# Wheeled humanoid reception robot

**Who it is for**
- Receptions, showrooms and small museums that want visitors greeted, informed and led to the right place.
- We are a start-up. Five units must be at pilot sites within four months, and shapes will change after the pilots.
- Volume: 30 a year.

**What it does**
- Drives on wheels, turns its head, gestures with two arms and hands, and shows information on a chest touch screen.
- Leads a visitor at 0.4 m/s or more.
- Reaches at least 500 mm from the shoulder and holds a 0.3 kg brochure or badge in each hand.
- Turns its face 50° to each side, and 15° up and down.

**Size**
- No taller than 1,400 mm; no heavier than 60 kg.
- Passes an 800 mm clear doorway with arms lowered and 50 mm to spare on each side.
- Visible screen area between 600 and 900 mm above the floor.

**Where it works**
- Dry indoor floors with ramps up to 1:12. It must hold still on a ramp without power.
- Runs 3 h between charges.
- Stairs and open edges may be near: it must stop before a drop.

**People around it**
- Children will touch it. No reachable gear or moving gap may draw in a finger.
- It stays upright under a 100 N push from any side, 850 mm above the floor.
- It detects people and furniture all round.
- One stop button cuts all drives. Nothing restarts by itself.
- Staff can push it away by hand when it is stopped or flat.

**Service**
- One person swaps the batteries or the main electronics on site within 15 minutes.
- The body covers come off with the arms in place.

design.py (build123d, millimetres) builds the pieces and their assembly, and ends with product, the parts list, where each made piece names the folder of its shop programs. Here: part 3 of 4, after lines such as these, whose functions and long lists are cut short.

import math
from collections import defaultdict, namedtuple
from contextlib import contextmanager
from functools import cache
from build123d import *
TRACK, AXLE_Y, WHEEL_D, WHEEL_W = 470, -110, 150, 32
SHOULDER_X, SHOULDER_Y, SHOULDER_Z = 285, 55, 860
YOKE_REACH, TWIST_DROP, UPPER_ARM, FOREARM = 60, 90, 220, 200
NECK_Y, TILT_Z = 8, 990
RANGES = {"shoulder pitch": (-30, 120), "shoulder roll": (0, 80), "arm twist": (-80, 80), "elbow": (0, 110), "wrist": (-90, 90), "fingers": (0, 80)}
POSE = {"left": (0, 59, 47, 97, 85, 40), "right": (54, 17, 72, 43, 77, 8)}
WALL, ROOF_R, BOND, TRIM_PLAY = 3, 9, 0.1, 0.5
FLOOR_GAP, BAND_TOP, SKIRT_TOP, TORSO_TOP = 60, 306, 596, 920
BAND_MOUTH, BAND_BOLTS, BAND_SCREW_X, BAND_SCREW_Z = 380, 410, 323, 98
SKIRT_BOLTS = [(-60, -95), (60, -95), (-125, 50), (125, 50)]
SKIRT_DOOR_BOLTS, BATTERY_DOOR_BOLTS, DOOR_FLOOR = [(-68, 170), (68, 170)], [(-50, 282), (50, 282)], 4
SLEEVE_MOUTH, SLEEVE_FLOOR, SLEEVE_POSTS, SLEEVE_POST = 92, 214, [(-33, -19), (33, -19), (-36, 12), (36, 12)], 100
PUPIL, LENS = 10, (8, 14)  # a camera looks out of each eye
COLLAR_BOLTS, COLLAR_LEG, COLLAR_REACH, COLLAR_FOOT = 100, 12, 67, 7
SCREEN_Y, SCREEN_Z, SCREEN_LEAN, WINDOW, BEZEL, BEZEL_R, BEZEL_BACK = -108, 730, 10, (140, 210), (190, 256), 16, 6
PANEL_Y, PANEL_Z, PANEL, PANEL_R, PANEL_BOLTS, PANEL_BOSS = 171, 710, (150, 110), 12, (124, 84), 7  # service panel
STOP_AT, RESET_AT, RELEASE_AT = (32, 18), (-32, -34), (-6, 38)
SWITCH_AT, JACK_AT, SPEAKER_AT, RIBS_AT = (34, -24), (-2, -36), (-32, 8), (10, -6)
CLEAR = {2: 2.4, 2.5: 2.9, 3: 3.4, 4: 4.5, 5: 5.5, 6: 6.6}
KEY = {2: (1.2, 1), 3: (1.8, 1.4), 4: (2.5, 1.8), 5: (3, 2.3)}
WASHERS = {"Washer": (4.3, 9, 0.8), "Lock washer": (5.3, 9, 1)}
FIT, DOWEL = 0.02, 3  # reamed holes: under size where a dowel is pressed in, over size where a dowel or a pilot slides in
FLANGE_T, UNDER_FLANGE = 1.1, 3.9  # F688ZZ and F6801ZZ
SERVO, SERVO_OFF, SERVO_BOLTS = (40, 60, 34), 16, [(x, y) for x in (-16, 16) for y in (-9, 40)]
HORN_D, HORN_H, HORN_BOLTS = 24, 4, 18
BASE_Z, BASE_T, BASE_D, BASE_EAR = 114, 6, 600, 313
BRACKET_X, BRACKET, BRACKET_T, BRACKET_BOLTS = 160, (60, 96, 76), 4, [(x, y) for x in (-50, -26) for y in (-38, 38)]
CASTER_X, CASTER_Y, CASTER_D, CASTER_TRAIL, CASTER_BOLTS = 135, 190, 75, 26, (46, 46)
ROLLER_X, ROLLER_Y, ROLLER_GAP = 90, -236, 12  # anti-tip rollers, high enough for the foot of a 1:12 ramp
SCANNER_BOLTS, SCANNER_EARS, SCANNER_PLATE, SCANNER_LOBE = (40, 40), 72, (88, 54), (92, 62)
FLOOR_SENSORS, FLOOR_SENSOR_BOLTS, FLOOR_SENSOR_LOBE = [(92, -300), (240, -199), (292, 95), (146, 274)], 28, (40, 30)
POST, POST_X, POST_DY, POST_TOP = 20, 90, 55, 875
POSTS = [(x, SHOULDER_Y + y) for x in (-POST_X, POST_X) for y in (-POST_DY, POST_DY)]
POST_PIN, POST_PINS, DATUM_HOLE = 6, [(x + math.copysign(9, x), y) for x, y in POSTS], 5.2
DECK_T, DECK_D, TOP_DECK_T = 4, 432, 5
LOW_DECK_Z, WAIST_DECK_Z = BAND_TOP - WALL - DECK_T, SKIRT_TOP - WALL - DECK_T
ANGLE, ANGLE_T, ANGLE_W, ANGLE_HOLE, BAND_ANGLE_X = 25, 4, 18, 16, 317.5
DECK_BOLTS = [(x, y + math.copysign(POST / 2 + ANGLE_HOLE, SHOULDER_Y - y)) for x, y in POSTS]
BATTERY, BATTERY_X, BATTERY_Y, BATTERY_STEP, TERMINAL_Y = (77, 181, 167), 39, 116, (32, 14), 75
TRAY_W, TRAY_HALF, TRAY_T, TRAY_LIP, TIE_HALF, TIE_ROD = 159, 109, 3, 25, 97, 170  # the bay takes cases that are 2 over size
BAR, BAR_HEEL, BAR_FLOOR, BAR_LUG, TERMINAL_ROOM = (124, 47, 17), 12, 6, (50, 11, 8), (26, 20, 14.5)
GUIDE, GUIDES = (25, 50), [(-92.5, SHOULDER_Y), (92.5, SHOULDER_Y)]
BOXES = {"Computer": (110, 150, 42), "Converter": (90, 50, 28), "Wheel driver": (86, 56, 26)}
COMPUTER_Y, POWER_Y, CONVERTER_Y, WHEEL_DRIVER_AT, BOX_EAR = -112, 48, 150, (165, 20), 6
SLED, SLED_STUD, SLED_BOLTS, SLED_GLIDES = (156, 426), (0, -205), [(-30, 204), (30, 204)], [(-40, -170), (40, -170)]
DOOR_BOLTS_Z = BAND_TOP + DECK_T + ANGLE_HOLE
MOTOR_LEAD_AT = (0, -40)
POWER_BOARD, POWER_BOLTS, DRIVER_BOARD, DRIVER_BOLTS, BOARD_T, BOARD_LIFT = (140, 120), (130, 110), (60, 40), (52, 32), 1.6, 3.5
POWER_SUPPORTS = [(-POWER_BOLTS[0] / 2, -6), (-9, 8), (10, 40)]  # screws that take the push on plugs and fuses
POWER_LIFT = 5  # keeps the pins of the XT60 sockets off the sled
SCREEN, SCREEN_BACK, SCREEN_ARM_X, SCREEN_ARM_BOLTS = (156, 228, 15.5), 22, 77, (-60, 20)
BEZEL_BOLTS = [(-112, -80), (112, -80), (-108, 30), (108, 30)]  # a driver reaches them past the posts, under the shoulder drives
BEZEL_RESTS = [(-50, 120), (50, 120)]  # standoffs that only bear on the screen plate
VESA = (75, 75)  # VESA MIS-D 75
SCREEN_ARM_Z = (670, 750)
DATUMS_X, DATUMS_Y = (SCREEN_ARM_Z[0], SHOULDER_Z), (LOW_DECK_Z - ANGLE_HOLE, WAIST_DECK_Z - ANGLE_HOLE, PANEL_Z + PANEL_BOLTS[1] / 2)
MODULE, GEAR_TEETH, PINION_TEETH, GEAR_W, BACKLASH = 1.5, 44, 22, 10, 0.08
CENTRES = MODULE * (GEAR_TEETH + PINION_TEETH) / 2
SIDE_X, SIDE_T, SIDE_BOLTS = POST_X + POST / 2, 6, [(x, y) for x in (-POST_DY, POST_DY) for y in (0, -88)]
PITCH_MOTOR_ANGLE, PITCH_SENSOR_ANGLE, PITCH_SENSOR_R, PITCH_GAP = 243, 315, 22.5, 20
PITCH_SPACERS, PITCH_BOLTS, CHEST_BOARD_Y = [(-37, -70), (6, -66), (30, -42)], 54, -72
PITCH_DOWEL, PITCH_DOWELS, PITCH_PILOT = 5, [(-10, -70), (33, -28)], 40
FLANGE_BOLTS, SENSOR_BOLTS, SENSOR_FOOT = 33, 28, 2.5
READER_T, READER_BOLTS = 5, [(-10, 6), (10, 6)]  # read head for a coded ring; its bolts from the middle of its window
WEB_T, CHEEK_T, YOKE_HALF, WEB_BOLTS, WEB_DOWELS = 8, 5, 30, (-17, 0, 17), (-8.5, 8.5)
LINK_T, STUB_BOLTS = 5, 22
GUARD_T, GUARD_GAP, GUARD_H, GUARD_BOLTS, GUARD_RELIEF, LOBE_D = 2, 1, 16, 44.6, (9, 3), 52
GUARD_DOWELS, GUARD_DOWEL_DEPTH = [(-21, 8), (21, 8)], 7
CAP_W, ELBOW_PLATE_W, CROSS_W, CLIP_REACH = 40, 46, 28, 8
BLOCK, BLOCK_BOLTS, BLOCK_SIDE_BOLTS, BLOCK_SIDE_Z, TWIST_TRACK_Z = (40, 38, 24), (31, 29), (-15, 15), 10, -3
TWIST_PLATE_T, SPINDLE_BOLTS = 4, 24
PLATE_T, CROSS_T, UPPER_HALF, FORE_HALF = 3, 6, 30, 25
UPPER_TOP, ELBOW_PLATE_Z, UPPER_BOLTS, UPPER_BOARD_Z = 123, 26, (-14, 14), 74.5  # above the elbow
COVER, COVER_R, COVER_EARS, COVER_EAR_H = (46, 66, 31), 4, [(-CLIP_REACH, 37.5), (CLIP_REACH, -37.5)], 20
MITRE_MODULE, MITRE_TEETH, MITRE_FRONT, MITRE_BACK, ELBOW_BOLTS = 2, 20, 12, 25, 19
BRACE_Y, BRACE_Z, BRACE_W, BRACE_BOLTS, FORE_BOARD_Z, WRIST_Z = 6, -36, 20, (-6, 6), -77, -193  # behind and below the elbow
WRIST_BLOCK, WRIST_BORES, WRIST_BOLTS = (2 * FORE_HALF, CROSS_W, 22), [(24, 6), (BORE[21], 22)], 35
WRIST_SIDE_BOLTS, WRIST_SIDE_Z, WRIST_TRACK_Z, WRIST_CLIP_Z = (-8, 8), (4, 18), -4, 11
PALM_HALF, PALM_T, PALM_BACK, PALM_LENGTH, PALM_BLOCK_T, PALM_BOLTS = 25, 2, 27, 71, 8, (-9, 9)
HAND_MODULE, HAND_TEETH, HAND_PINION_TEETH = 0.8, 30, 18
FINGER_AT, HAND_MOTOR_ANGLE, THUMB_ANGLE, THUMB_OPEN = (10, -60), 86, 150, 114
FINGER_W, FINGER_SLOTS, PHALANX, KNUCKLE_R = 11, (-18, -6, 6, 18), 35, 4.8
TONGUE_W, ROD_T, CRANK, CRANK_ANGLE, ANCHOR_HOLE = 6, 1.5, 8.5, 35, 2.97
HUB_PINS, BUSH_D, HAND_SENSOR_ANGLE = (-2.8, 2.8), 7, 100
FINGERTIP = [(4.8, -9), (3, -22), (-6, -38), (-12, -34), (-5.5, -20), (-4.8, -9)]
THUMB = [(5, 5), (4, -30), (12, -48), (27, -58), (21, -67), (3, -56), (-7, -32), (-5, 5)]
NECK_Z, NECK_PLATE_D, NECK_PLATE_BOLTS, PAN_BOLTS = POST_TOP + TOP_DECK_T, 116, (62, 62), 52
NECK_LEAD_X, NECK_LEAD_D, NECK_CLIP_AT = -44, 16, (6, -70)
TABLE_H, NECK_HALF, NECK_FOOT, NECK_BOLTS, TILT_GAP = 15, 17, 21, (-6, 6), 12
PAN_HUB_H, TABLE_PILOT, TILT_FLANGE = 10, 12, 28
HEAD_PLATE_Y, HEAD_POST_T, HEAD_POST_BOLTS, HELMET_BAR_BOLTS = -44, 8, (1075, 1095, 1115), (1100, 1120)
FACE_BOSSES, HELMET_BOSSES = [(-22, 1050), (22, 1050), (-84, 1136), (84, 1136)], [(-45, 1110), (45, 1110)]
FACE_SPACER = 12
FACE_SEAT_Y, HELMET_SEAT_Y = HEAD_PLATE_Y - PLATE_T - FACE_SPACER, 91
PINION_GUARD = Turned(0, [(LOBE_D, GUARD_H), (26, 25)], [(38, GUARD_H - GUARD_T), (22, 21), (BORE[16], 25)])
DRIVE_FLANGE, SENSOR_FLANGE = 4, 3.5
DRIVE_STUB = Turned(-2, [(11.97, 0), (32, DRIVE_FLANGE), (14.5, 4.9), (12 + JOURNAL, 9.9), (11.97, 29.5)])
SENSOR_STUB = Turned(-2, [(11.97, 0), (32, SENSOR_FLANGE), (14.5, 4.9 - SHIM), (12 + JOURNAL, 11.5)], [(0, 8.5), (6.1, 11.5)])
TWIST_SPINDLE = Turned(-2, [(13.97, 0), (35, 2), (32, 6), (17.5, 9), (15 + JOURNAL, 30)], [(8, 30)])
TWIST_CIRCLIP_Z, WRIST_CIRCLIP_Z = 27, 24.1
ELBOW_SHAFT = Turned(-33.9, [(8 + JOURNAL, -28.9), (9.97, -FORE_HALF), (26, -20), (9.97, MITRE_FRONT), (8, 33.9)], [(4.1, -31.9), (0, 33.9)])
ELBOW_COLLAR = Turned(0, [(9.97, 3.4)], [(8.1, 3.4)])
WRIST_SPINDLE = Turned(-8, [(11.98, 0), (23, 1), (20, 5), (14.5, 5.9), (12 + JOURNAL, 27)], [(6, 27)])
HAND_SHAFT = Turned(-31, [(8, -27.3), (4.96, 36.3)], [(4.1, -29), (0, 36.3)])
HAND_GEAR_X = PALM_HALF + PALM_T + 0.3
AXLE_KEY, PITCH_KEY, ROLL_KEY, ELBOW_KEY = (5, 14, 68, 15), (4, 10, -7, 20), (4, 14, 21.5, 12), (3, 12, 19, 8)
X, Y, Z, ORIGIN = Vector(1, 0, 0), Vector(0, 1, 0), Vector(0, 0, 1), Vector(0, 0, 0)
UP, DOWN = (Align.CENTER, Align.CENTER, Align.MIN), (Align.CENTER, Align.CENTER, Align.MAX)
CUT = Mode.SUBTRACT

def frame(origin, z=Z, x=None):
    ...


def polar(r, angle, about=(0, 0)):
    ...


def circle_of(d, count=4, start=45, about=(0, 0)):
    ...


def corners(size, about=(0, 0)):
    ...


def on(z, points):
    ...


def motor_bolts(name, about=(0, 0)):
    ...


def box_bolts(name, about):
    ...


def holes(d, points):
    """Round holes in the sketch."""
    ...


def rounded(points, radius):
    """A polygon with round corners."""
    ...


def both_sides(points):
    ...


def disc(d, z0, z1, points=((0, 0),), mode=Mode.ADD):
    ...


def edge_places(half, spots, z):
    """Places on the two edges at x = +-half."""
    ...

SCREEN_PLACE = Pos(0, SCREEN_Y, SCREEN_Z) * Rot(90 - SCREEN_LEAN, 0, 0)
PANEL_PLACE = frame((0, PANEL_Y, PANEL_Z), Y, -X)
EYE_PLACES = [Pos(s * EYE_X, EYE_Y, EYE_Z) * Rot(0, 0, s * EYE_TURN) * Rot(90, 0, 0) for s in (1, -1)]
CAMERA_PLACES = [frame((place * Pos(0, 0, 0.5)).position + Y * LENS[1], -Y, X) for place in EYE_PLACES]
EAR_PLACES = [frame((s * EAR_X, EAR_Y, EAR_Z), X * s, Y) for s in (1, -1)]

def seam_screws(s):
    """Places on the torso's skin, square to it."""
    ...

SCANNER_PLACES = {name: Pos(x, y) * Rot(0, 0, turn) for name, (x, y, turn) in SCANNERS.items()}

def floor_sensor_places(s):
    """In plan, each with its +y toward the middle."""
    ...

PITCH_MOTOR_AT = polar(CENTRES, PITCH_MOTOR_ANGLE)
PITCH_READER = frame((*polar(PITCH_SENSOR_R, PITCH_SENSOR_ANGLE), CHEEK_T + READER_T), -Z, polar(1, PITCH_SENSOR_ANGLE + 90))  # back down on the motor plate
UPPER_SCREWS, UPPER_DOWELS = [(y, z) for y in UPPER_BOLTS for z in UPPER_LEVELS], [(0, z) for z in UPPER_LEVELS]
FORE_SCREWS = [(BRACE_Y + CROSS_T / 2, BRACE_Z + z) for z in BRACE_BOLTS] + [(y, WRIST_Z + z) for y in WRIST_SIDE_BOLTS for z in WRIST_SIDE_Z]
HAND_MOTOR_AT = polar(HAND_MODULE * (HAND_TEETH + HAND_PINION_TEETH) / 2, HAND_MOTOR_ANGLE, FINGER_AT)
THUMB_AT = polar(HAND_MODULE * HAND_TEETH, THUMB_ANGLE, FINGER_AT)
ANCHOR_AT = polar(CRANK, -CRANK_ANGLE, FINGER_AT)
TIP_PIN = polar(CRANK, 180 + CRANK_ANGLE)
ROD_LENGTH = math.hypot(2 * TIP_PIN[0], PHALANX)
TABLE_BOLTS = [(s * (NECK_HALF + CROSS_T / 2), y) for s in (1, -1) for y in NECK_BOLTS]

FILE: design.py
def make_roller_fork():
    axle = ROLLER_GAP + CASTER_D / 2 - BASE_Z
    with BuildPart() as fork:
        extrude(Plane.YZ * rounded(both_sides([(28, 0), (10, axle - 9)]), 3), 16.5, both=True)
        Box(27, 120, 80, align=DOWN, mode=CUT)
        with BuildSketch():
            RectangleRounded(62, 62, 6)
            holes(CLEAR[6], corners(CASTER_BOLTS))
        extrude(amount=-4)
        with Locations(frame((0, 0, axle), X)):
            Cylinder(4, 35)
    return fork.part


def make_caster_wheel():
    with BuildPart() as wheel:
        Cylinder(CASTER_D / 2, 24)
        fillet(wheel.edges().filter_by(GeomType.CIRCLE), 6)
        Cylinder(9, 26.6)
        Cylinder(4.05, 27, mode=CUT)
    return wheel.part


def make_battery():
    with BuildPart() as battery:
        with BuildSketch():
            RectangleRounded(*BATTERY[:2], 4)
        extrude(amount=BATTERY[2])
        with Locations(*on(BATTERY[2] - BATTERY_STEP[1], [(0, -TERMINAL_Y), (0, TERMINAL_Y)])):
            Box(BATTERY[0], *BATTERY_STEP, align=UP, mode=CUT)
            Box(12, 12, 12, align=UP)
    return battery.part


def make_foam_tape():
    """It joins the two batteries, which are changed as a pair."""
    with BuildPart() as tape:
        Box(2 * BATTERY_X - BATTERY[0], 100, 120)
    return tape.part


def make_box(name):
    length, width, height = BOXES[name]
    with BuildPart() as box:
        with BuildSketch():
            RectangleRounded(length + 4 * BOX_EAR, width - 10, 3)
            holes(CLEAR[4], box_bolts(name, (0, 0)))
        extrude(amount=2)
        Box(length, width, height, align=UP)
        with Locations((0, 0, height)), GridLocations(10, 0, int(length / 10) - 1, 1):
            Box(5, width, 5, align=DOWN, mode=CUT)
    return box.part


def make_scanner():
    with BuildPart() as scanner:
        Box(52, 52, 52, align=DOWN)
        with Locations((0, 0, -52)):
            Cone(19, 23, 22, align=DOWN)
        disc(4, -8, 0, corners(SCANNER_BOLTS), CUT)
    return scanner.part


def make_screen():
    with BuildPart() as screen:
        with BuildSketch():
            RectangleRounded(*SCREEN[:2], 4)
        extrude(amount=SCREEN[2])
        disc(4, 0, 7, corners(VESA), CUT)
    return screen.part


def make_camera():
    with BuildPart() as camera:
        disc(LENS[0], 0, LENS[1])
        Box(20, 20, 12, align=DOWN)
    return camera.part


def make_speaker():
    with BuildPart() as speaker:
        disc(50, -3, 0)
        with Locations((0, 0, -3)):
            Cone(13, 23, 9, align=DOWN)
        disc(26, -20, -12)
        Cone(8, 21, 6, align=DOWN, mode=CUT)
    return speaker.part


def make_stop_button():
    with BuildPart() as button:
        disc(40, 14, 26)
        fillet(button.edges().sort_by(Axis.Z)[-1], 8)
        disc(29, 0, 8)
        disc(22, -14, 14)
        Box(15, 15, 40, align=DOWN)
    return button.part


def make_push_button():
    with BuildPart() as button:
        disc(19, 0, 2)
        disc(12, 2, 5)
        disc(16, -20, 0)
        extrude(Plane.XZ * rounded(both_sides([(7.6, -10), (8.6, -WALL - 0.05)]), 0), 1.5, both=True)
    return button.part


def make_main_switch():
    with BuildPart() as switch:
        Box(32, 25, 2, align=UP)
        Box(28, 22, 24, align=DOWN)
        extrude(Plane.XZ * rounded([(-12, 2), (12, 2), (12, 7), (-12, 3)], 0), 9, both=True)
        extrude(Plane.XZ * rounded(both_sides([(13.9, -10), (14.6, -WALL - 0.05)]), 0), 4, both=True)
    return switch.part


def make_charge_socket():
    with BuildPart() as socket:
        disc(10, 0, 2)
        disc(8, -8, 0)
        disc(6.5, -13, -8)
        disc(5.6, -7, 2, mode=CUT)
    return socket.part


# ---------------------------------------------------------------- putting it together
PLACES, BODIES = defaultdict(list), defaultdict(list, chassis=[])
JOINS, JOINTS, COUPLES, LOOPS, DRIVES, TOOLS, CABLES, BENCH = [], [], [], [], [], [], [], [[]]


def point(place, p=(0, 0, 0)):
    return [round(v, 4) for v in (place * Pos(*p)).position]


def heading(place, way=Z):
    return [round(v, 6) for v in (place * Pos(*way)).position - place.position]


def copy_of(name, body, place):
    PLACES[name].append(place)
    BODIES[body].append(f"{name}-{len(PLACES[name])}")
    return BODIES[body][-1]


def fit(name, body, places, way=Z, travel=40, **joins):
    """One step: copies of a piece come in along their own way, and are joined to the copies named."""
    places = places if isinstance(places, list) else [places]
    copies = [copy_of(name, body, place) for place in places]
    BENCH[-1].append({"put": copies, "from": heading(places[0], way), "travel": travel})
    JOINS.extend([copy, other, kind] for copy in copies for kind, other in joins.items())
    return copies[0]


def fit_unit(parts, way=Z, travel=40):
    """One step: the fixed and moving parts of a bought unit."""
    copies = [copy_of(*part) for part in parts]
    BENCH[-1].append({"put": copies, "from": heading(parts[0][2], way), "travel": travel})
    return copies


@contextmanager
def aside(name, way, travel):
    """What is fitted inside is built on the bench, and then comes in as one."""
    BENCH.append([])
    yield
    steps = BENCH.pop()
    BENCH[-1] += [{"group": name, "steps": steps}, {"put": ["@" + name], "from": list(way), "travel": travel}]


def screws(kind, d, length, body, place, points=((0, 0),), z=0, beyond=2):
    return fit(f"{kind} screw M{d}x{length}", body, [place * Pos(x, y, z) for x, y in points], travel=length + beyond)


def screws_below(kind, d, length, body, place, points, z=0, beyond=2):
    return fit(f"{kind} screw M{d}x{length}", body, [place * frame((x, y, z), -Z) for x, y in points], travel=length + beyond)


def way_in(path, points):
    """The copies of the last step come in one by one, each by the moves that path gives for its point."""
    BENCH[-1][-1:] = [{"put": [copy], "path": path(*p)} for copy, p in zip(BENCH[-1][-1]["put"], points)]


def washered(washer, d, length, body, place, points=((0, 0),), z=0):
    fit(f"{washer} M{d}", body, [place * Pos(x, y, z) for x, y in points], travel=4)
    return screws("Button", d, length, body, place, points, z + WASHERS[washer][2])


def pin(d, length, body, place, into, kind="Grooved pin"):
    return fit(f"{kind} {d}x{length}", body, place * Pos(0, 0, -length / 2), travel=length + 4, press=into)


def dowels(d, length, body, place, points, z, into):
    """Driven in along -z until their ends lie at z."""
    fit(f"Pin {d}x{length}", body, [place * Pos(x, y, z - length) for x, y in points], travel=length + 2, press=into)


def bearing(size, fixed, turning, place, seat, way=Z, travel=40):
    outer, inner = fit_unit([(f"Bearing {size} outer", fixed, place), (f"Bearing {size} inner", turning, place)], way, travel)
    JOINS.append([outer, seat, "press"])
    return inner


def pressed(shaft, rings):
    JOINS.extend([ring, shaft, "press"] for ring in rings)


def gearmotor(name, fixed, turning, place, spun):
    """The shaft's key or flat lies on the +x of spun."""
    shaft = frame(place.position, heading(place), heading(spun, X))
    return fit_unit([(f"{name} motor", fixed, place), (f"{name} motor shaft", turning, shaft)], -Z, 70)


def meshed(wheel, wheel_teeth, pinion, pinion_teeth, bevel=0):
    """The pinion's place, turned until its teeth fall into the wheel's gaps."""
    bearing_of = lambda a, b: math.degrees(math.atan2(*point(a.inverse() * b, (0, 0, bevel))[1::-1]))
    sense = 1 if bevel else round(Vector(heading(wheel)).dot(Vector(heading(pinion))))
    return pinion * Rot(0, 0, bearing_of(pinion, wheel) + ((sense * bearing_of(wheel, pinion) * wheel_teeth / 360) % 1 - 0.5) * 360 / pinion_teeth)


def key(size, body, shaft):
    width, length, z, d = size
    fit(f"Key {width}x{length}", body, shaft * frame((d / 2 - KEY[width][0], 0, z), X, Z), travel=10)


def sensor(body, place, lift=0):
    bolts = circle_of(SENSOR_BOLTS, 2, 0)
    if lift:
        fit("Board spacer", body, [place * Pos(*p) for p in bolts], travel=8)
    fit("Angle sensor", body, place * Pos(0, 0, lift), travel=10)
    screws("Cap", 2, 8 if lift else 6, body, place, bolts, lift + SENSOR_FOOT)


def reader(body, place):
    fit("Ring reader", body, place, travel=10)
    screws("Cap", 2, 8, body, place, READER_BOLTS, READER_T)


def clip(d, body, place, length=6, kind="Button"):
    fit(f"Cable clip {d}", body, place, travel=12)
    screws(kind, 3, length, body, place, z=2)


def board(name, bolts, body, place):
    fit("Board spacer", body, [place * Pos(*p) for p in corners(bolts)], travel=8)
    fit(name, body, place * Pos(0, 0, BOARD_LIFT), travel=10)
    screws("Cap", 2.5, 8, body, place, corners(bolts), BOARD_LIFT + BOARD_T)
    return place * Pos(0, 0, BOARD_LIFT + BOARD_T)


def hinge(name, fixed, turning, place, axis=Z, limits=None, now=0):
    JOINTS.append({"name": name, "type": "hinge", "on": fixed, "moves": turning, "at": point(place), "axis": heading(place, axis)})
    if limits:
        JOINTS[-1]["range"] = [v - now for v in limits]


def drive(joint, by, rated, peak, speed, **more):
    DRIVES.append({"joint": joint, "by": by, "rated": rated, "peak": peak, "speed": speed, **more})


def wheel_drive(side, s):
    wheel, at = f"{side} wheel", frame((s * BRACKET_X, AXLE_Y, WHEEL_D / 2), X * s, Y)
    bracket = frame((s * BRACKET_X, AXLE_Y, BASE_Z), -Z, X * s)
    with aside(f"{side} wheel drive", -Z, 80):
        housing = fit("Wheel housing", "chassis", at)
        rings = [bearing("6002", "chassis", wheel, at * Pos(0, 0, 22), housing, -Z)]
        fit("Axle spacer", wheel, at * Pos(0, 0, 31))  # the end screw clamps wheel and inner rings, not the balls
        rings.append(bearing("6002", "chassis", wheel, at * Pos(0, 0, 45), housing))
        pressed(fit("Axle", wheel, at, -Z, 100), rings)
        fit("Wheel bracket", "chassis", bracket, -X)
        motor = gearmotor("Wheel", "chassis", wheel, at * Pos(0, 0, -BRACKET_T), at)
        screws("Cap", 5, 20, "chassis", at, motor_bolts("Wheel"), 6)
        key(AXLE_KEY, wheel, at)
        end = TRACK / 2 + WHEEL_W / 2 - BRACKET_X
        fit("Wheel", wheel, at * Pos(0, 0, end - WHEEL_W - 5))
        fit("End washer", wheel, at * Pos(0, 0, end))
        washered("Lock washer", 5, 12, wheel, at, z=end + 2)
    screws("Cap", 6, 10, "chassis", bracket, BRACKET_BOLTS, BRACKET_T, beyond=110)
    hinge(wheel, "chassis", wheel, at, Z * s)
    drive(wheel, motor, 7, 14, 360, brake=True)

    top = Pos(s * CASTER_X, CASTER_Y, BASE_Z)
    axle = top * frame((0, CASTER_TRAIL, CASTER_D / 2 - BASE_Z), X)
    fork, roller = f"{side} caster fork", f"{side} caster wheel"
    fit_unit([("Caster plate", "chassis", top), ("Caster fork", fork, top), ("Caster wheel", roller, axle)], -Z)
    screws_below("Cap", 6, 10, "chassis", top, corners(CASTER_BOLTS), -4, beyond=90)
    hinge(fork, "chassis", fork, top * Pos(0, 0, -20))
    hinge(roller, fork, roller, axle)


def front_roller(side, s):
    """It runs clear of the floor, and catches the robot if a hard stop or a push rocks it forward."""
    top, axle = Pos(s * ROLLER_X, ROLLER_Y, BASE_Z), frame((s * ROLLER_X, ROLLER_Y, ROLLER_GAP + CASTER_D / 2), X)
    fit_unit([("Roller fork", "chassis", top), ("Roller", f"{side} roller", axle)], -Z)
    screws_below("Cap", 6, 10, "chassis", top, corners(CASTER_BOLTS), -4, beyond=90)
    hinge(f"{side} roller", "chassis", f"{side} roller", axle)


def electronics_box(name, place, plate):
    fit(name, "chassis", place)
    screws("Button", 4, plate + 2, "chassis", place, box_bolts(name, (0, 0)), 2)


def post_face(x, y, z, way):
    return frame(Vector(x, y, z) + way * (POST / 2), way, Z.cross(way))


def post_screws(x, y, levels, way, t):
    """Through a plate of thickness t into the slot nuts on one face of a post."""
    for z in levels:
        datum = z in (DATUMS_X if way.X else DATUMS_Y)
        washered("Lock washer", 5, 16 if datum else t + 6, "chassis", post_face(x, y, z, way), z=t)


STEP_Z = BASE_Z + BASE_T + TRAY_T + BATTERY[2] - BATTERY_STEP[1]

FUSE_PLACE = frame((0, BATTERY_Y - TRAY_HALF, BASE_Z + BASE_T + ANGLE_HOLE), -Y, X)


def battery_drawer():
    """The batteries are wired, covered and clamped on the bench, and slide in from behind as one pack."""
    top, rods = BASE_Z + BASE_T, [(0, BATTERY_Y - s * TIE_HALF) for s in (1, -1)]
    pull = frame((0, BATTERY_Y + TRAY_HALF, top), -X, Z)
    with aside("battery drawer", Y, 370):
        fit("Battery tray", "chassis", Pos(0, BATTERY_Y, top) * Rot(0, 0, 90))
        fit("Deck angle", "chassis", pull, Y)
        washered("Washer", 4, 8, "chassis", pull * frame((ANGLE_HOLE, -TRAY_T, 0), -Y))
        fit("Fuse holder", "chassis", FUSE_PLACE)
        screws("Button", 3, 6, "chassis", FUSE_PLACE, z=3)
        fit("Tie rod", "chassis", [Pos(*p, top + 0.3 + TIE_ROD) for p in rods])
        fit("Nut M5", "chassis", [Pos(*p, top + TRAY_T) for p in rods], travel=TIE_ROD)
        first = fit("Battery", "chassis", Pos(BATTERY_X, BATTERY_Y, top + TRAY_T))
        tape = fit("Foam tape", "chassis", Pos(0, BATTERY_Y, top + TRAY_T + BATTERY[2] / 2), -X, glue=first)
        fit("Battery", "chassis", Pos(-BATTERY_X, BATTERY_Y, top + TRAY_T), -X, glue=tape)
        fit("Battery bar", "chassis", [Pos(*p, STEP_Z) * Rot(0, 0, turn) for p, turn in zip(rods, (0, 180))])
        fit("End washer", "chassis", [Pos(*p, STEP_Z + BAR_FLOOR) for p in rods])
        fit("Locking nut M5", "chassis", [Pos(*p, STEP_Z + BAR_FLOOR + 2) for p in rods])
    washered("Lock washer", 5, 10, "chassis", Pos(0, BATTERY_Y + TRAY_HALF + ANGLE_HOLE, top + ANGLE_T))


def electronics_sled():
    """It comes out once two screws are undone and the looms are unplugged from the power board."""
    top = BAND_TOP + DECK_T
    with aside("electronics", Y, 500):
        sled = fit("Electronics sled", "chassis", Pos(0, 0, BAND_TOP))
        fit("Glide", "chassis", [frame(p, -Z) for p in on(BAND_TOP, SLED_GLIDES)], glue=sled)
        electronics_box("Computer", Pos(0, COMPUTER_Y, top), DECK_T)
        electronics_box("Converter", Pos(0, CONVERTER_Y, top), DECK_T)
        fit("Band angle", "chassis", [frame((x, y, top), -X, -Y) for x, y in SKIRT_DOOR_BOLTS], Y)
        screws_below("Button", 4, 8, "chassis", Pos(0, -ANGLE_HOLE, BAND_TOP), SKIRT_DOOR_BOLTS)
        seat, bolts = Pos(0, POWER_Y, top), corners(POWER_BOLTS) + POWER_SUPPORTS
        fit("Spacer 5x5", "chassis", [seat * Pos(*p) for p in bolts], travel=8)
        fit("Power board", "chassis", seat * Pos(0, 0, POWER_LIFT), travel=10)
        screws("Cap", 2.5, 10, "chassis", seat, bolts, POWER_LIFT + BOARD_T)
    way_in(lambda: [[0, 18, 0], [0, 0, 5], [0, 500, 0]], [()])
    screws("Button", 4, 12, "chassis", Pos(0, 0, top), SLED_BOLTS)


def doors():
    fit("Battery door", "chassis", Pos(), Y, 120)
    screws("Cap", 4, 10, "chassis", Pos(0, 0, BASE_Z + BASE_T + DOOR_FLOOR), BATTERY_DOOR_BOLTS)
    fit("Skirt door", "chassis", Pos(), Y, 180)
    for x, y in SKIRT_DOOR_BOLTS:
        screws("Cap", 4, 8, "chassis", frame((x, y + DOOR_FLOOR, DOOR_BOLTS_Z), Y), beyond=110)


def lower_body():
    top = BASE_Z + BASE_T
    inward = lambda y: Y if y < SHOULDER_Y else -Y
    base = fit("Base plate", "chassis", Pos(0, 0, BASE_Z))
    dowels(POST_PIN, 12, "chassis", Pos(), POST_PINS, BASE_Z + 12, base)  # each stands in a slot of its post, and keeps it square
    fit("Post", "chassis", [Pos(x, y, top) for x, y in POSTS])
    screws_below("Cap", 5, 16, "chassis", Pos(0, 0, BASE_Z), POSTS)
    for side, s in (("left", 1), ("right", -1)):
        wheel_drive(side, s)
        front_roller(side, s)
        for place in floor_sensor_places(s):
            fit("Floor sensor", "chassis", Pos(0, 0, BASE_Z) * place, -Z)
            screws_below("Button", 3, 8, "chassis", Pos(0, 0, BASE_Z) * place, circle_of(FLOOR_SENSOR_BOLTS, 2, 0), -2)
        angle = fit("Band angle", "chassis", frame((s * BAND_ANGLE_X, 0, BASE_Z), -Y * s, -X * s), Y)
        fit("Rubber washer", "chassis", frame((s * BAND_ANGLE_X, 0, BAND_SCREW_Z), X * s), glue=angle)
        screws("Button", 4, 10, "chassis", Pos(s * (BAND_ANGLE_X - ANGLE_HOLE), 0, top))
        electronics_box("Wheel driver", frame((s * WHEEL_DRIVER_AT[0], WHEEL_DRIVER_AT[1], BASE_Z), -Z, X), BASE_T)
    for name, place in SCANNER_PLACES.items():
        scanner = Pos(0, 0, BASE_Z - PLATE_T) * place
        with aside(f"{name} scanner", -Z, 40):
            fit("Laser scanner", "chassis", scanner)
            fit("Scanner plate", "chassis", scanner)
            screws("Button", 4, 8, "chassis", scanner, corners(SCANNER_BOLTS), PLATE_T)
        screws_below("Button", 4, 8, "chassis", scanner, circle_of(SCANNER_EARS, 2, 0))

    fit("Guide bush", "chassis", [Pos(*p, top) for p in GUIDES])
    screws("Cap", 6, 55, "chassis", Pos(0, 0, top + GUIDE[1]), GUIDES)
    fit("Grommet 36", "chassis", Pos(*MOTOR_LEAD_AT, BASE_Z), travel=12)
    nuts = [post_face(x, y, z - ANGLE_HOLE, inward(y)) for x, y in POSTS for z in (LOW_DECK_Z, WAIST_DECK_Z)]
    for s in (1, -1):
        nuts += [post_face(s * POST_X, SHOULDER_Y + y, SHOULDER_Z + z, X * s) for y, z in SIDE_BOLTS]
        nuts += [post_face(s * POST_X, SHOULDER_Y - POST_DY, z, -X * s) for z in SCREEN_ARM_Z]
        nuts += [post_face(x, SHOULDER_Y + POST_DY, PANEL_Z + s * PANEL_BOLTS[1] / 2, Y) for x in (-POST_X, POST_X)]
    fit("Slot nut", "chassis", nuts, Y, POST_TOP - LOW_DECK_Z + 30)
    for name, z in (("Electronics deck", LOW_DECK_Z), ("Waist deck", WAIST_DECK_Z)):
        for x, y in POSTS:
            face = post_face(x, y, z, inward(y))
            fit("Deck angle", "chassis", face * frame(ORIGIN, X, Z), -Y)
            post_screws(x, y, [z - ANGLE_HOLE], inward(y), ANGLE_T)
        fit(name, "chassis", Pos(0, 0, z), travel=POST_TOP - z + 5)
        screws("Button", 4, 8, "chassis", Pos(0, 0, z + DECK_T), DECK_BOLTS)

    fit("Base band", "chassis", Pos(), travel=POST_TOP)
    washered("Washer", 4, 8, "chassis", Pos(0, 0, BAND_TOP), circle_of(BAND_BOLTS, 6, 0))
    stud = Pos(*SLED_STUD, BAND_TOP + 4.5)
    fit("Sled stud", "chassis", stud)
    screws("Button", 4, 16, "chassis", stud, z=2)
    for place in edge_places(BAND_SCREW_X, [0], BAND_SCREW_Z):
        screws("Button", 4, 10, "chassis", place)
    fit("Skirt", "chassis", Pos(), travel=POST_TOP)
    washered("Washer", 4, 8, "chassis", Pos(0, 0, SKIRT_TOP), SKIRT_BOLTS)


def pitch_drive(side, s, shoulder):
    yoke, rotor, joint = f"{side} yoke", f"{side} pitch pinion", f"{side} shoulder pitch"
    at = frame((s * SIDE_X, SHOULDER_Y, SHOULDER_Z), X * s, Y * s)
    shaft = shoulder * frame((s * (SIDE_X - SHOULDER_X), 0, 0), X * s, Y * s)
    gear_at, plate = shaft * Pos(0, 0, -2 - GEAR_W), at * Pos(0, 0, -PITCH_GAP - CHEEK_T)
    pinion_at = meshed(gear_at, GEAR_TEETH, at * frame((*PITCH_MOTOR_AT, -2), -Z), PINION_TEETH)
    with aside(f"{side} pitch drive", X * s, 160):
        housing = fit("Pitch housing", "chassis", at)
        rings = [bearing("6804", "chassis", yoke, at * Pos(0, 0, z), housing, way) for z, way in ((0, -Z), (107, Z))]
        wall = fit("Shoulder plate", "chassis", at, -Z)
        outboard = bearing("F688", "chassis", rotor, at * frame((*PITCH_MOTOR_AT, UNDER_FLANGE), -Z), wall)
        fit(f"Pin {PITCH_DOWEL}x30", "chassis", [plate * Pos(*p) for p in PITCH_DOWELS], -Z, press=wall)
        screws("Cap", 4, 12, "chassis", at, circle_of(PITCH_BOLTS), 12)
        pressed(fit("Pitch shaft", yoke, shaft, travel=140), rings)
        fit("Pitch spacer", yoke, shaft * Pos(0, 0, -2), -Z)
        key(PITCH_KEY, yoke, shaft)
        gear = fit("Pitch gear", yoke, gear_at, -Z)
        fit("Tab washer", yoke, gear_at * Pos(0, 0, -1), -Z)
        fit("Locknut", yoke, gear_at * Pos(0, 0, -7), -Z)  # run up until the bearings have no play, then locked by a tab
        fit("Pitch ring magnet", yoke, gear_at * Pos(0, 0, -2), -Z, glue=gear)
        fit("Standoff M4x20", "chassis", [at * frame((*p, 0), -Z) for p in PITCH_SPACERS])
        with aside(f"{side} pitch motor", heading(at, -Z), 40):
            fit("Pitch motor plate", "chassis", plate)
            motor = gearmotor("Shoulder", "chassis", rotor, plate * Pos(*PITCH_MOTOR_AT), pinion_at)
            screws("Button", 4, 12, "chassis", plate, motor_bolts("Shoulder", PITCH_MOTOR_AT), CHEEK_T)
            fit("Ring reader", "chassis", plate * PITCH_READER, -Z, 10)
            screws_below("Cap", 2, 8, "chassis", plate * PITCH_READER, READER_BOLTS)
            pinion = fit("Shoulder pinion", rotor, pinion_at, -Z)
            screws("Set", 3, 6, rotor, pinion_at * frame((-10, 0, 13), -X))
        pressed(motor[1], [outboard])
        screws_below("Cap", 4, 12, "chassis", plate, PITCH_SPACERS)
        board("Joint driver", DRIVER_BOLTS, "chassis", at * Pos(0, CHEST_BOARD_Y, SIDE_T))
        fit("Standoff M4x100", "chassis", [at * Pos(*p, SIDE_T) for p in SLEEVE_POSTS])
    for y, z in SIDE_BOLTS:
        post_screws(s * POST_X, SHOULDER_Y + y, [SHOULDER_Z + z], X * s, SIDE_T)
    hinge(joint, "chassis", yoke, shoulder * Pos(-s * 130, 0, 0), -X, RANGES["shoulder pitch"], POSE[side][0])
    hinge(rotor, "chassis", rotor, Pos(pinion_at.position), -X)
    COUPLES.append({"follows": rotor, "drive": joint, "ratio": -GEAR_TEETH / PINION_TEETH, "between": [pinion, gear]})
    drive(joint, motor, 10, 18, 60)


def upper_body():
    deck, neck = Pos(0, SHOULDER_Y, POST_TOP), Pos(0, NECK_Y, NECK_Z)
    fit("Shoulder deck", "chassis", deck)
    screws("Button", 5, 16, "chassis", Pos(0, 0, POST_TOP + TOP_DECK_T), POSTS)
    with aside("pan drive", Z, 50):
        fit("Neck plate", "chassis", neck)
        fit("Grommet 16", "chassis", neck * Pos(NECK_LEAD_X, 0), travel=8)
        servo = fit_unit([("Neck servo", "chassis", neck), ("Neck servo horn", "neck", neck)], -Z)
        screws("Sunk", 3, 8, "chassis", neck, SERVO_BOLTS, PLATE_T)
        with aside("pan bearing", Z, 30):  # the anvil reaches the inner ring through the housing's open floor
            housing = fit("Pan housing", "chassis", neck * Pos(0, 0, PLATE_T))
            ring = bearing("6806", "chassis", "neck", neck * Pos(0, 0, PLATE_T + 2), housing)
            pressed(fit("Pan hub", "neck", neck * Pos(0, 0, HORN_H)), [ring])
        screws("Sunk", 3, 12, "chassis", neck, circle_of(PAN_BOLTS, 3, 30), PLATE_T + 9)
    screws("Button", 4, 10, "chassis", neck, corners(NECK_PLATE_BOLTS), PLATE_T)
    hinge("neck pan", "chassis", "neck", neck * Pos(0, 0, 8), limits=(-60, 60))
    drive("neck pan", servo, 2, 6, 60)

    for s in (1, -1):
        fit("Screen arm", "chassis", frame((s * SCREEN_ARM_X - CROSS_T / 2, 0, SCREEN_Z), X, Y), -X)
        post_screws(s * POST_X, SHOULDER_Y - POST_DY, SCREEN_ARM_Z, -X * s, CROSS_T)
    plate = SCREEN_PLACE * Pos(0, 0, -SCREEN_BACK - PLATE_T)
    fit("Screen plate", "chassis", plate)
    screws("Sunk", 3, 10, "chassis", plate, [(s * SCREEN_ARM_X, y) for s in (1, -1) for y in SCREEN_ARM_BOLTS], PLATE_T)
    fit("Screen", "chassis", plate * Pos(0, 0, PLATE_T))
    screws_below("Button", 4, 8, "chassis", plate, corners(VESA))
    with aside("chest", -Y, 220):
        front = fit("Torso front", "chassis", Pos())
        bezel = fit("Bezel", "chassis", SCREEN_PLACE, heading(SCREEN_PLACE.inverse(), Y), 200, glue=front)
        studs = [SCREEN_PLACE * frame(p, -Z) for p in on(-BEZEL_BACK, BEZEL_BOLTS + BEZEL_RESTS)]
        fit("Insert M3", "chassis", studs, press=bezel)
        fit("Standoff M3x16", "chassis", studs)
        for side, s in SIDES:
            strip = fit(f"{side.title()} seam strip", "chassis", Pos(), -X * s, glue=front)
            for place in seam_screws(s):
                fit("Insert M3", "chassis", place * Pos(0, 0, -WALL - BOND), travel=10, press=strip)
    screws_below("Cap", 3, 10, "chassis", plate, BEZEL_BOLTS)

    rear = frame((0, SHOULDER_Y + POST_DY + POST / 2, PANEL_Z), Y, -X)
    fit("Rear plate", "chassis", rear)
    for x, z in corners((2 * POST_X, PANEL_BOLTS[1]), (0, PANEL_Z)):
        post_screws(x, SHOULDER_Y + POST_DY, [z], Y, DECK_T)
    fit("Standoff M4x40", "chassis", [rear * Pos(*p, DECK_T) for p in corners(PANEL_BOLTS)])
    fit("Torso back", "chassis", Pos(), Y, 160)
    for place in seam_screws(1) + seam_screws(-1):
        screws("Button", 3, 8, "chassis", place * Pos(0, 0, BOND))
    with aside("service panel", Y, 60):
        panel = fit("Service panel", "chassis", PANEL_PLACE)
        fit("Charge socket", "chassis", PANEL_PLACE * Pos(*JACK_AT))
        fit("Socket nut", "chassis", PANEL_PLACE * frame((*JACK_AT, -WALL), -Z))
        fit("Stop button", "chassis", PANEL_PLACE * Pos(*STOP_AT), travel=50)
        fit("Stop button nut", "chassis", PANEL_PLACE * frame((*STOP_AT, -WALL), -Z))
        fit("Main switch", "chassis", PANEL_PLACE * Pos(*SWITCH_AT), snap=panel)
        fit("Speaker", "chassis", PANEL_PLACE * Pos(*SPEAKER_AT, -WALL), -Z, glue=panel)
        fit("Reset button", "chassis", PANEL_PLACE * Pos(*RESET_AT), snap=panel)
        fit("Brake release button", "chassis", PANEL_PLACE * Pos(*RELEASE_AT), snap=panel)
    screws("Button", 4, 12, "chassis", PANEL_PLACE, corners(PANEL_BOLTS))

    for name, s in (("Left sleeve", 1), ("Right sleeve", -1)):
        fit(f"{name} front", "chassis", Pos(), -Y, 150)
        fit(f"{name} back", "chassis", Pos(), Y, 150)
        screws("Button", 4, 16, "chassis", frame((s * SLEEVE_FLOOR, SHOULDER_Y, SHOULDER_Z), X * s, Y * s), SLEEVE_POSTS)
    fit("Collar", "chassis", Pos(0, NECK_Y, TORSO_TOP))
    screws("Cap", 3, 12, "chassis", neck, circle_of(COLLAR_BOLTS, 3, 30), PLATE_T + COLLAR_FOOT, beyond=40)


def head():
    table, tilt = Pos(0, NECK_Y, NECK_Z + HORN_H), frame((0, NECK_Y, TILT_Z), X, Y)
    servo_at = frame((NECK_HALF + CROSS_T + TILT_GAP, NECK_Y, TILT_Z), -X, -Y)

    def cheek(side, s):
        """Pressed on by its bearing's inner ring, while the shaft's flange rests on a fork."""
        with aside(f"{side} neck cheek", -X, 60):
            plate = fit("Neck cheek", "neck", tilt * Pos(0, 0, s * (NECK_HALF + CROSS_T / 2) - CROSS_T / 2), Y)
            pressed(shaft, [bearing("F688", "neck", "head", tilt * frame((0, 0, s * (NECK_HALF + UNDER_FLANGE)), -Z * s), plate, travel=10)])

    with aside("tilt drive", Z, 70):
        shaft = fit("Tilt shaft", "head", tilt)
        servo = fit_unit([("Neck servo", "neck", servo_at), ("Neck servo horn", "head", servo_at)], -Z)
        screws("Cap", 2.5, 8, "head", servo_at, circle_of(HORN_BOLTS), HORN_H + 4)
        fit("Spacer 6x12", "neck", [servo_at * Pos(*p) for p in SERVO_BOLTS])
        cheek("left", 1)
        screws("Cap", 3, 25, "neck", servo_at, SERVO_BOLTS, TILT_GAP + CROSS_T)
        post = fit("Head post", "head", tilt * Pos(0, 0, -HEAD_POST_T / 2), -Z)
        pin(3, 20, "head", tilt * frame(ORIGIN, X), post)
        cheek("right", -1)
        fit("Turntable", "neck", table, -Z)
        screws_below("Sunk", 3, 12, "neck", table, TABLE_BOLTS, PAN_HUB_H)
        clip(7, "neck", tilt * frame((*NECK_CLIP_AT, -NECK_HALF - CROSS_T), -Z, -X), 8)  # keeps the head's leads where its mouth never comes
    screws("Cap", 2.5, 20, "neck", table, circle_of(HORN_BOLTS), TABLE_H)
    hinge("neck tilt", "neck", "head", tilt, limits=(-20, 20))
    drive("neck tilt", servo, 2, 6, 45)

    plate, over_the_collar = frame((0, HEAD_PLATE_Y, 0), -Y, X), lambda way: [[0, 24 * way, 30], [0, 150 * way, 0]]
    fit("Head plate", "head", plate * Pos(0, TILT_Z))
    screws("Button", 3, 10, "head", plate, [(0, z) for z in HEAD_POST_BOLTS], PLATE_T)
    bar = frame((0, HELMET_SEAT_Y, 0), -Y, X)
    fit("Helmet bar", "head", bar * Pos(0, HELMET_BOSSES[0][1]), -Z)
    screws_below("Button", 4, 12, "head", bar, [(0, z) for z in HELMET_BAR_BOLTS])
    fit("Spacer 8x12", "head", [plate * Pos(*p, PLATE_T) for p in FACE_BOSSES])
    with aside("face", -Y, 120):
        face = fit("Face shell", "head", Pos())
        fit("Insert M4", "head", [plate * frame((*p, PLATE_T + FACE_SPACER), -Z) for p in FACE_BOSSES], press=face)
        fit("Camera", "head", CAMERA_PLACES, -Z, glue=face)
        for place in EYE_PLACES:
            fit("Eye", "head", place * Pos(0, 0, -1), glue=face)
        fit("Fringe", "head", Pos(), -Y, 180, glue=face)
    way_in(over_the_collar, [(-1,)])
    screws_below("Button", 4, 20, "head", plate, FACE_BOSSES)
    with aside("helmet", Y, 160):
        helmet = fit("Helmet", "head", Pos())
        for place in EAR_PLACES:
            fit("Ear", "head", place * Pos(0, 0, BOND), glue=helmet)
    way_in(over_the_collar, [(1,)])
    screws_below("Cap", 4, 10, "head", bar, HELMET_BOSSES, -4)


def pad(body, place, a, b, onto):
    """A rubber pad in the middle of the flank from a to b."""
    a, b = Vector(a), Vector(b)
    fit("Finger pad", body, place * frame((a + b) / 2, Z.cross(b - a)), travel=5, glue=onto)


def finger(side, n, across, x, curl):
    """Link, tip and rod: a crossed four-bar with the palm."""
    link = across * Pos(*FINGER_AT, x) * Rot(0, 0, -curl)
    knuckle = polar(PHALANX, 270 - curl, FINGER_AT)
    span, toward = math.dist(knuckle, ANCHOR_AT), math.atan2(ANCHOR_AT[1] - knuckle[1], ANCHOR_AT[0] - knuckle[0])
    crank = math.degrees(toward + math.acos((span ** 2 + CRANK ** 2 - ROD_LENGTH ** 2) / (2 * span * CRANK)))
    eye = polar(CRANK, crank, knuckle)
    tip_at = across * Pos(*knuckle, x) * Rot(0, 0, crank - 180 - CRANK_ANGLE)
    rod_at = across * Pos(*ANCHOR_AT, x) * Rot(0, 0, math.degrees(math.atan2(eye[1] - ANCHOR_AT[1], eye[0] - ANCHOR_AT[0])))
    fingers, tip, rod = f"{side} fingers", f"{side} fingertip {n}", f"{side} finger rod {n}"
    with aside(f"{side} finger {n}", heading(across, -Y), 30):
        tip_copy = fit("Fingertip", tip, tip_at)
        pad(tip, tip_at, *FINGERTIP[3:5], tip_copy)
        fit("Finger rod", rod, rod_at * Pos(0, 0, -ROD_T / 2), -Y)
        pin(2, 6, tip, tip_at * Pos(*TIP_PIN), tip_copy, "Pin")
        link_copy = fit("Finger link", fingers, link, Y)
        pin(2, 10, fingers, tip_at, link_copy, "Pin")
    hinge(tip, fingers, tip, tip_at)
    hinge(rod, f"{side} hand", rod, rod_at)
    LOOPS.append({"between": [rod, tip], "at": point(tip_at, TIP_PIN), "axis": heading(across)})
    return link


def hand(side, s, wrist):
    """The thumb closes between the first two fingers, so that what is pinched lies on three pads."""
    palm, fingers, thumb, rotor = (f"{side} {n}" for n in ("hand", "fingers", "thumb", "hand pinion"))
    curl, across, slots = POSE[side][5], wrist * frame(ORIGIN, X, Y), FINGER_SLOTS[::-s]
    finger_axis = across * Pos(*FINGER_AT) * Rot(0, 0, -curl)
    thumb_axis = across * Pos(*THUMB_AT) * Rot(0, 0, curl - THUMB_OPEN)
    out = Pos(0, 0, HAND_GEAR_X)
    pinion_at = meshed(finger_axis * out, HAND_TEETH, across * Pos(*HAND_MOTOR_AT) * out, HAND_PINION_TEETH) * Rot(0, 0, 5 * 360 / HAND_PINION_TEETH)
    palm_copy = fit("Palm", palm, wrist * frame((0, PALM_BACK, 0), -Y, X))
    for way in (1, -1):
        fit("Palm bush", palm, [across * frame((*p, way * PALM_HALF), -Z * way) for p in (FINGER_AT, THUMB_AT)], travel=6, press=palm_copy)
    motor = gearmotor("Hand", palm, rotor, across * Pos(*HAND_MOTOR_AT, PALM_HALF), pinion_at)
    screws("Cap", 2, 5, palm, across, motor_bolts("Hand", HAND_MOTOR_AT), PALM_HALF + PALM_T)
    pinion = fit("Hand pinion", rotor, pinion_at)
    screws("Set", 2, 3, rotor, pinion_at * frame((4, 0, 2.5), X))
    links = [finger(side, n + 1, across, x, curl) for n, x in enumerate(slots[:1] + slots[2:])]
    pin(3, 55, palm, across * Pos(*ANCHOR_AT), palm_copy, "Pin")
    thumb_at, gears = thumb_axis * Pos(0, 0, slots[1]), []
    with aside(f"{side} thumb", heading(thumb_at, -Y), 40):
        thumb_copy = fit("Thumb", thumb, thumb_at)
        for k in (1, 2):
            pad(thumb, thumb_at, *THUMB[k:k + 2], thumb_copy)
    for body, axis, riders in ((thumb, thumb_axis, [thumb_at * Rot(0, 0, 180)]), (fingers, finger_axis, links)):
        shaft = fit("Hand shaft", body, axis, -Z, 70)
        gears.append(fit("Hand gear", body, axis * out))
        for place in riders:
            for z in HUB_PINS:
                pin(2, 10, body, place * frame((0, 0, z), -X), shaft)
        pin(2, 10, body, axis * out * frame((0, 0, 2.5), X), shaft)
        if body == thumb:
            fit("Magnet 4x2", thumb, axis * Pos(0, 0, HAND_SHAFT.start), -Z, glue=shaft)
    sensor(palm, across * frame((*THUMB_AT, -PALM_HALF - PALM_T), -Z, polar(1, HAND_SENSOR_ANGLE)), BOARD_LIFT)
    hinge(fingers, palm, fingers, finger_axis, -Z, RANGES["fingers"], curl)
    hinge(thumb, palm, thumb, thumb_axis, -Z)
    hinge(rotor, palm, rotor, pinion_at, -Z)
    COUPLES.append({"follows": thumb, "drive": fingers, "ratio": -1, "between": gears})
    COUPLES.append({"follows": rotor, "drive": fingers, "ratio": -HAND_TEETH / HAND_PINION_TEETH, "between": [pinion, gears[1]]})
    drive(fingers, motor, 0.5, 0.9, 80)
    TOOLS.append({"on": palm_copy, "at": point(wrist, (0, -15, -80)), "payload_kg": 0.3})


def side_face(link, x):
    """The plane of a side plate whose inner face lies at x."""
    s = math.copysign(1, x)
    return link * frame((x, 0, 0), X * s, Y * s)


def wrist_drive(fore, palm, block, wrist):
    plate = block * frame((0, 0, WRIST_BLOCK[2] + TWIST_PLATE_T), -Z, X)
    housing = fit("Wrist housing", fore, block)
    seats = (frame((0, 0, UNDER_FLANGE), -Z), Pos(0, 0, WRIST_BLOCK[2] - WRIST_BORES[0][1] - UNDER_FLANGE))
    rings = [bearing("F6801", fore, palm, block * seats[0], housing)]
    fit("Wrist sleeve", palm, block * Pos(0, 0, UNDER_FLANGE))
    rings.append(bearing("F6801", fore, palm, block * seats[1], housing))
    with aside(f"{palm} spindle", heading(wrist, -Z), 40):
        spindle = fit("Wrist spindle", palm, wrist)
        fit("Wrist ring magnet", palm, wrist * Pos(0, 0, WRIST_SPINDLE.outside[1][1]), glue=spindle)
    pressed(spindle, rings)
    fit("Wrist circlip", palm, wrist * Pos(0, 0, WRIST_CIRCLIP_Z), snap=spindle)
    hub = fit("Palm block", palm, wrist * Pos(0, 0, -PALM_BLOCK_T), -Z)
    pin(3, 20, palm, wrist * frame((0, 0, -PALM_BLOCK_T / 2), Y), hub)
    with aside(f"{fore} wrist motor", heading(block), 30):
        fit("Wrist motor plate", fore, plate)
        motor = gearmotor("Wrist", fore, palm, plate, wrist)
        screws("Cap", 2, 8, fore, plate, motor_bolts("Wrist"), TWIST_PLATE_T)
    screws_below("Cap", 3, 10, fore, plate, circle_of(WRIST_BOLTS, 2, 0))  # the shaft centres the motor
    reader(fore, block * frame((0, -CROSS_W / 2, WRIST_TRACK_Z), -Y, X))
    return motor


def forearm(side, s, upper, elbow, wrist):
    fore, palm = f"{side} forearm", f"{side} hand"
    outer, inner, shaft_at = side_face(elbow, s * FORE_HALF), side_face(elbow, -s * FORE_HALF), elbow * frame(ORIGIN, -X * s, Y)
    fit("Forearm plate", fore, outer)
    shaft = fit("Elbow shaft", fore, shaft_at)
    screws("Sunk", 3, 8, fore, outer, circle_of(ELBOW_BOLTS), PLATE_T)
    fit("Magnet 4x2", fore, shaft_at * Pos(0, 0, ELBOW_SHAFT.start), -Z, glue=shaft)
    fit("Pinion steady", f"{side} upper arm", upper, -X * s)
    key(ELBOW_KEY, fore, shaft_at)
    gear = fit("Mitre gear", fore, shaft_at)
    fit("Elbow collar", fore, shaft_at * Pos(0, 0, MITRE_BACK))
    fit("Shim 8", fore, shaft_at * Pos(0, 0, MITRE_BACK + ELBOW_COLLAR.outside[0][1]))
    board("Joint driver", DRIVER_BOLTS, fore, elbow * frame((s * FORE_HALF, 0, FORE_BOARD_Z), -X * s, -Z))
    fit("Forearm brace", fore, elbow * frame((0, BRACE_Y, BRACE_Z), Y, X), -X * s)
    with aside(f"{side} wrist", heading(shaft_at), 50):
        motor = wrist_drive(fore, palm, elbow * Pos(0, 0, WRIST_Z), wrist)
    fit("Forearm plate", fore, inner)
    for face, way in ((outer, s), (inner, -s)):
        screws("Button", 3, 10, fore, face, [(way * y, z) for y, z in FORE_SCREWS], PLATE_T)
    with aside(f"{side} hand", heading(wrist, -Z), 20):
        hand(side, s, wrist)
    fit("Hand cover", palm, side_face(wrist, PALM_HALF + PALM_T))
    for x, foot in ((-PALM_HALF, 0), (PALM_HALF, 2 * GUARD_T)):
        screws("Button", 3, 6 + foot, palm, side_face(wrist, x), [(y, -PALM_BLOCK_T / 2) for y in PALM_BOLTS], PALM_T + foot)
    hinge(f"{side} wrist", fore, palm, wrist * Pos(0, 0, 7), Z * s, RANGES["wrist"], POSE[side][4])
    drive(f"{side} wrist", motor, 1, 2, 120)
    return shaft_at, shaft, gear


def twist_drive(side, s, link, upper):
    top, arm = f"{side} shoulder", f"{side} upper arm"
    block = link * Pos(0, 0, -TWIST_DROP) * Rot(0, 0, 90 + 90 * s)
    spindle_at, plate = upper * Pos(0, 0, UPPER_TOP), block * frame((0, 0, BLOCK[2] + TWIST_PLATE_T), -Z, X)
    housing = fit("Twist housing", top, block)
    rings = [bearing("6802", top, arm, block * Pos(0, 0, 2), housing)]
    fit("Twist sleeve", arm, block * Pos(0, 0, 7))  # between the inner rings: the press for the spindle passes no ball
    rings.append(bearing("6902", top, arm, block * Pos(0, 0, 13), housing))
    with aside(f"{side} twist spindle", heading(spindle_at, -Z), 40):
        spindle = fit("Twist spindle", arm, spindle_at)
        fit("Twist ring magnet", arm, spindle_at * Pos(0, 0, TWIST_SPINDLE.outside[1][1]), glue=spindle)
    pressed(spindle, rings)
    fit("Circlip", arm, spindle_at * Pos(0, 0, TWIST_CIRCLIP_Z), snap=spindle)
    cap = spindle_at * frame(ORIGIN, -Z, X)
    cap_copy = fit("Upper arm cap", arm, cap)
    screws("Sunk", 3, 10, arm, cap, circle_of(SPINDLE_BOLTS), CROSS_T)
    with aside(f"{side} twist motor", heading(link), 30):
        fit("Twist motor plate", top, plate)
        motor = gearmotor("Twist", top, arm, plate * Rot(0, 0, 45), spindle_at)
        screws("Sunk", 3, 10, top, plate * Rot(0, 0, 45), motor_bolts("Twist"), TWIST_PLATE_T)
    screws_below("Cap", 3, 10, top, plate, corners(BLOCK_BOLTS))
    reader(top, block * frame((BLOCK[0] / 2, 0, TWIST_TRACK_Z), X, Y))
    stubs = []
    for name, way, flange in (("Drive stub", -1, DRIVE_FLANGE), ("Sensor stub", 1, SENSOR_FLANGE)):
        face = link * frame((0, way * BLOCK[1] / 2, 0), Y * way, -X * way)
        fit("Shoulder link", top, face)
        screws("Button", 4, 12, top, face, [(x, BLOCK_SIDE_Z - TWIST_DROP) for x in BLOCK_SIDE_BOLTS], LINK_T)
        stubs.append((face * Pos(0, 0, LINK_T), fit(name, top, face * Pos(0, 0, LINK_T))))
        screws("Sunk", 3, 8, top, face, circle_of(STUB_BOLTS), LINK_T + flange)
    fit("Shim 12", top, stubs[1][0] * Pos(0, 0, SENSOR_STUB.outside[2][1]))
    fit("Magnet 6x3", top, stubs[1][0] * Pos(0, 0, SENSOR_STUB.inside[0][1]), glue=stubs[1][1])
    hinge(f"{side} arm twist", top, arm, link * Pos(0, 0, 10 - TWIST_DROP), -Z * s, RANGES["arm twist"], POSE[side][2])
    drive(f"{side} arm twist", motor, 3, 6, 90)
    return cap_copy, stubs

def roll_drive(side, s, shoulder, stubs):
    yoke, top, rotor, joint = (f"{side} {n}" for n in ("yoke", "shoulder", "roll pinion", "shoulder roll"))
    cheek = lambda way: shoulder * frame((0, way * (YOKE_HALF + CHEEK_T / 2), 0), -Y * s, X * s) * Pos(0, 0, -CHEEK_T / 2)
    seat = lambda way: shoulder * frame((0, way * (YOKE_HALF + UNDER_FLANGE), 0), -Y * way)
    (stub_at, drive_stub), (_, sensor_stub) = stubs
    motor_at, gear_at = shoulder * frame((0, -YOKE_HALF, CENTRES), -Y, X), stub_at * Pos(0, 0, 14)
    pinion_at = meshed(gear_at, GEAR_TEETH, motor_at * Pos(0, 0, 8), PINION_TEETH)
    with aside(f"{side} front cheek", heading(stub_at), 130):
        front = fit("Front cheek", yoke, cheek(-1))
        pressed(drive_stub, [bearing("F6801", yoke, top, seat(-1), front)])
        dowels(DOWEL, 10, yoke, motor_at, GUARD_DOWELS, 10, front)
        motor = gearmotor("Shoulder", yoke, rotor, motor_at, pinion_at)
        screws("Button", 4, 12, yoke, motor_at, motor_bolts("Shoulder"), CHEEK_T)
        pinion = fit("Shoulder pinion", rotor, pinion_at)
        screws("Set", 3, 6, rotor, pinion_at * frame((-10, 0, 13), -X))
    with aside(f"{side} rear cheek", heading(stub_at, -Z), 70):
        pressed(sensor_stub, [bearing("F6801", yoke, top, seat(1), fit("Rear cheek", yoke, cheek(1)))])
        sensor(yoke, shoulder * frame((0, YOKE_HALF + CHEEK_T, 0), Y, X))
    fit("Roll spacer", top, stub_at * Pos(0, 0, DRIVE_STUB.outside[3][1]))
    key(ROLL_KEY, top, stub_at)
    gear = fit("Roll gear", top, gear_at)
    fit("End washer", top, gear_at * Pos(0, 0, 16))
    washered("Lock washer", 5, 12, top, gear_at, z=18)
    with aside(f"{side} pinion guard", heading(motor_at), 40):
        guard = fit("Pinion guard", yoke, motor_at * Pos(0, 0, CHEEK_T))
        outboard = motor_at * frame((0, 0, CHEEK_T + PINION_GUARD.inside[1][1] + UNDER_FLANGE), -Z)
        pressed(motor[1], [bearing("F688", yoke, rotor, outboard, guard)])
    screws("Button", 3, 20, yoke, motor_at, circle_of(GUARD_BOLTS, 2, 0), CHEEK_T + GUARD_H)
    hinge(joint, yoke, top, shoulder, -Y * s, RANGES["shoulder roll"], POSE[side][1])
    hinge(rotor, yoke, rotor, motor_at, Z * s)
    COUPLES.append({"follows": rotor, "drive": joint, "ratio": -GEAR_TEETH / PINION_TEETH, "between": [pinion, gear]})
    drive(joint, motor, 10, 18, 60)


def arm_frames(side, s):
    """Yoke and shoulder link at the shoulder's centre, upper arm and forearm at the elbow, hand at the wrist."""
    pitch, roll, twist, bend, turn, _ = POSE[side]
    shoulder = Pos(s * SHOULDER_X, SHOULDER_Y, SHOULDER_Z) * Rot(-pitch, 0, 0)
    link = shoulder * Rot(0, -s * roll, 0)
    upper = link * Pos(0, 0, -UPPER_ARM) * Rot(0, 0, -s * twist)
    elbow = upper * Rot(-bend, 0, 0)
    return shoulder, link, upper, elbow, elbow * Pos(0, 0, -FOREARM) * Rot(0, 0, s * turn)


def arm(side, s):
    yoke, body, fore, rotor = (f"{side} {n}" for n in ("yoke", "upper arm", "forearm", "elbow pinion"))
    shoulder, link, upper, elbow, wrist = arm_frames(side, s)
    web = shoulder * frame((-s * YOKE_REACH, 0, 0), X * s, Y * s)
    inner, outer = side_face(upper, -s * UPPER_HALF), side_face(upper, s * UPPER_HALF)

    def side_plate(name, face):
        with aside(f"{side} {name} plate", heading(face), 20):
            pressed(shaft, [bearing("F688", body, fore, face * frame((0, 0, UNDER_FLANGE), -Z), fit("Upper arm plate", body, face))])

    web_copy = fit("Yoke web", yoke, web)
    screws("Cap", 4, 16, yoke, web, circle_of(FLANGE_BOLTS), WEB_T)
    with aside(f"{side} arm", X * s, 30):
        gear_at, shaft, gear = forearm(side, s, upper, elbow, wrist)
        side_plate("inner", inner)
        pinion_at = meshed(gear_at, MITRE_TEETH, upper, MITRE_TEETH, MITRE_BACK)
        with aside(f"{side} elbow motor", heading(upper), 130):
            plate = upper * frame((0, 0, ELBOW_PLATE_Z + CROSS_T), -Z, X)
            motor_plate = fit("Elbow motor plate", body, plate)
            motor = gearmotor("Elbow", body, rotor, plate, pinion_at)
            screws("Sunk", 3, 12, body, plate, motor_bolts("Elbow"), CROSS_T)
            fit("Thrust bush", body, plate * Pos(0, 0, CROSS_T))  # the pinion's back bears on it
            pinion = fit("Mitre gear", rotor, pinion_at, -Z)
        with aside(f"{side} twist drive", heading(upper), 20):
            cap, stubs = twist_drive(side, s, link, upper)
        side_plate("outer", outer)
        for face in (inner, outer):
            for at, cross_plate in zip(UPPER_DOWELS, (motor_plate, cap)):
                dowels(DOWEL, 10, body, face, [at], PLATE_T, cross_plate)
            screws("Button", 3, 10, body, face, UPPER_SCREWS, PLATE_T)
        edge = lambda way: upper * frame((0, way * ELBOW_PLATE_W / 2, ELBOW_PLATE_Z + CROSS_T / 2), Y * way, Z)
        for way in (1, -1):
            fit("Elbow guard", body, upper * frame(ORIGIN, X * way, Y * way), X)
        crook = [(0, 0, -70)] if POSE[side][3] > 90 else [(0, -6, 1), (0, -7, 3), (0, -50, 30)]
        way_in(lambda: [heading(upper, move) for move in crook], [()])
        for way in (1, -1):
            screws("Button", 3, 6, body, edge(way), z=GUARD_T)
        clip(5, fore, elbow * frame((0, BRACE_Y + CROSS_T, BRACE_Z), Y, -X * s))
        clip(3, fore, elbow * frame((-s * 2 * CLIP_REACH, CROSS_W / 2, WRIST_Z + WRIST_CLIP_Z), Y, X * s))
        sensor(body, outer * Pos(0, 0, PLATE_T))
        cover = inner * Pos(0, UPPER_BOARD_Z, PLATE_T)
        board("Joint driver", DRIVER_BOLTS, body, cover * Rot(0, 0, -90))
        fit("Driver cover", body, cover)
        for x, y in COVER_EARS:
            clip(5, body, cover * frame((x, y, COVER_EAR_H), Z, -X * x), 25, "Cap")
        roll_drive(side, s, shoulder, stubs)
    for way in (1, -1):
        edge = web * frame((way * (YOKE_HALF + CHEEK_T), 0, WEB_T / 2), X * way, Y)
        dowels(DOWEL, 10, yoke, edge, [(y, 0) for y in WEB_DOWELS], 0, web_copy)
        screws("Cap", 4, 12, yoke, edge, [(y, 0) for y in WEB_BOLTS])
    hinge(f"{side} elbow", body, fore, upper, -X, RANGES["elbow"], POSE[side][3])
    hinge(rotor, body, rotor, upper * Pos(0, 0, MITRE_BACK))
    COUPLES.append({"follows": rotor, "drive": f"{side} elbow", "ratio": -s, "between": [pinion, gear]})
    drive(f"{side} elbow", motor, 4, 8, 90)


SIDES = (("left", 1), ("right", -1))


def put_together():
    lower_body()
    for side, s in SIDES:
        pitch_drive(side, s, arm_frames(side, s)[0])
    upper_body()
    head()
    for side, s in SIDES:
        arm(side, s)
    battery_drawer()
    electronics_sled()
    doors()
    wire_body()
    for side, s in SIDES:
        wire_arm(side, s)


def from_the_base(joints, body="chassis"):
    return [j for joint in joints if joint["on"] == body for j in (joint, *from_the_base(joints, joint["moves"]))]


def copies(name, piece):
    return [place * piece for place in PLACES[name]]
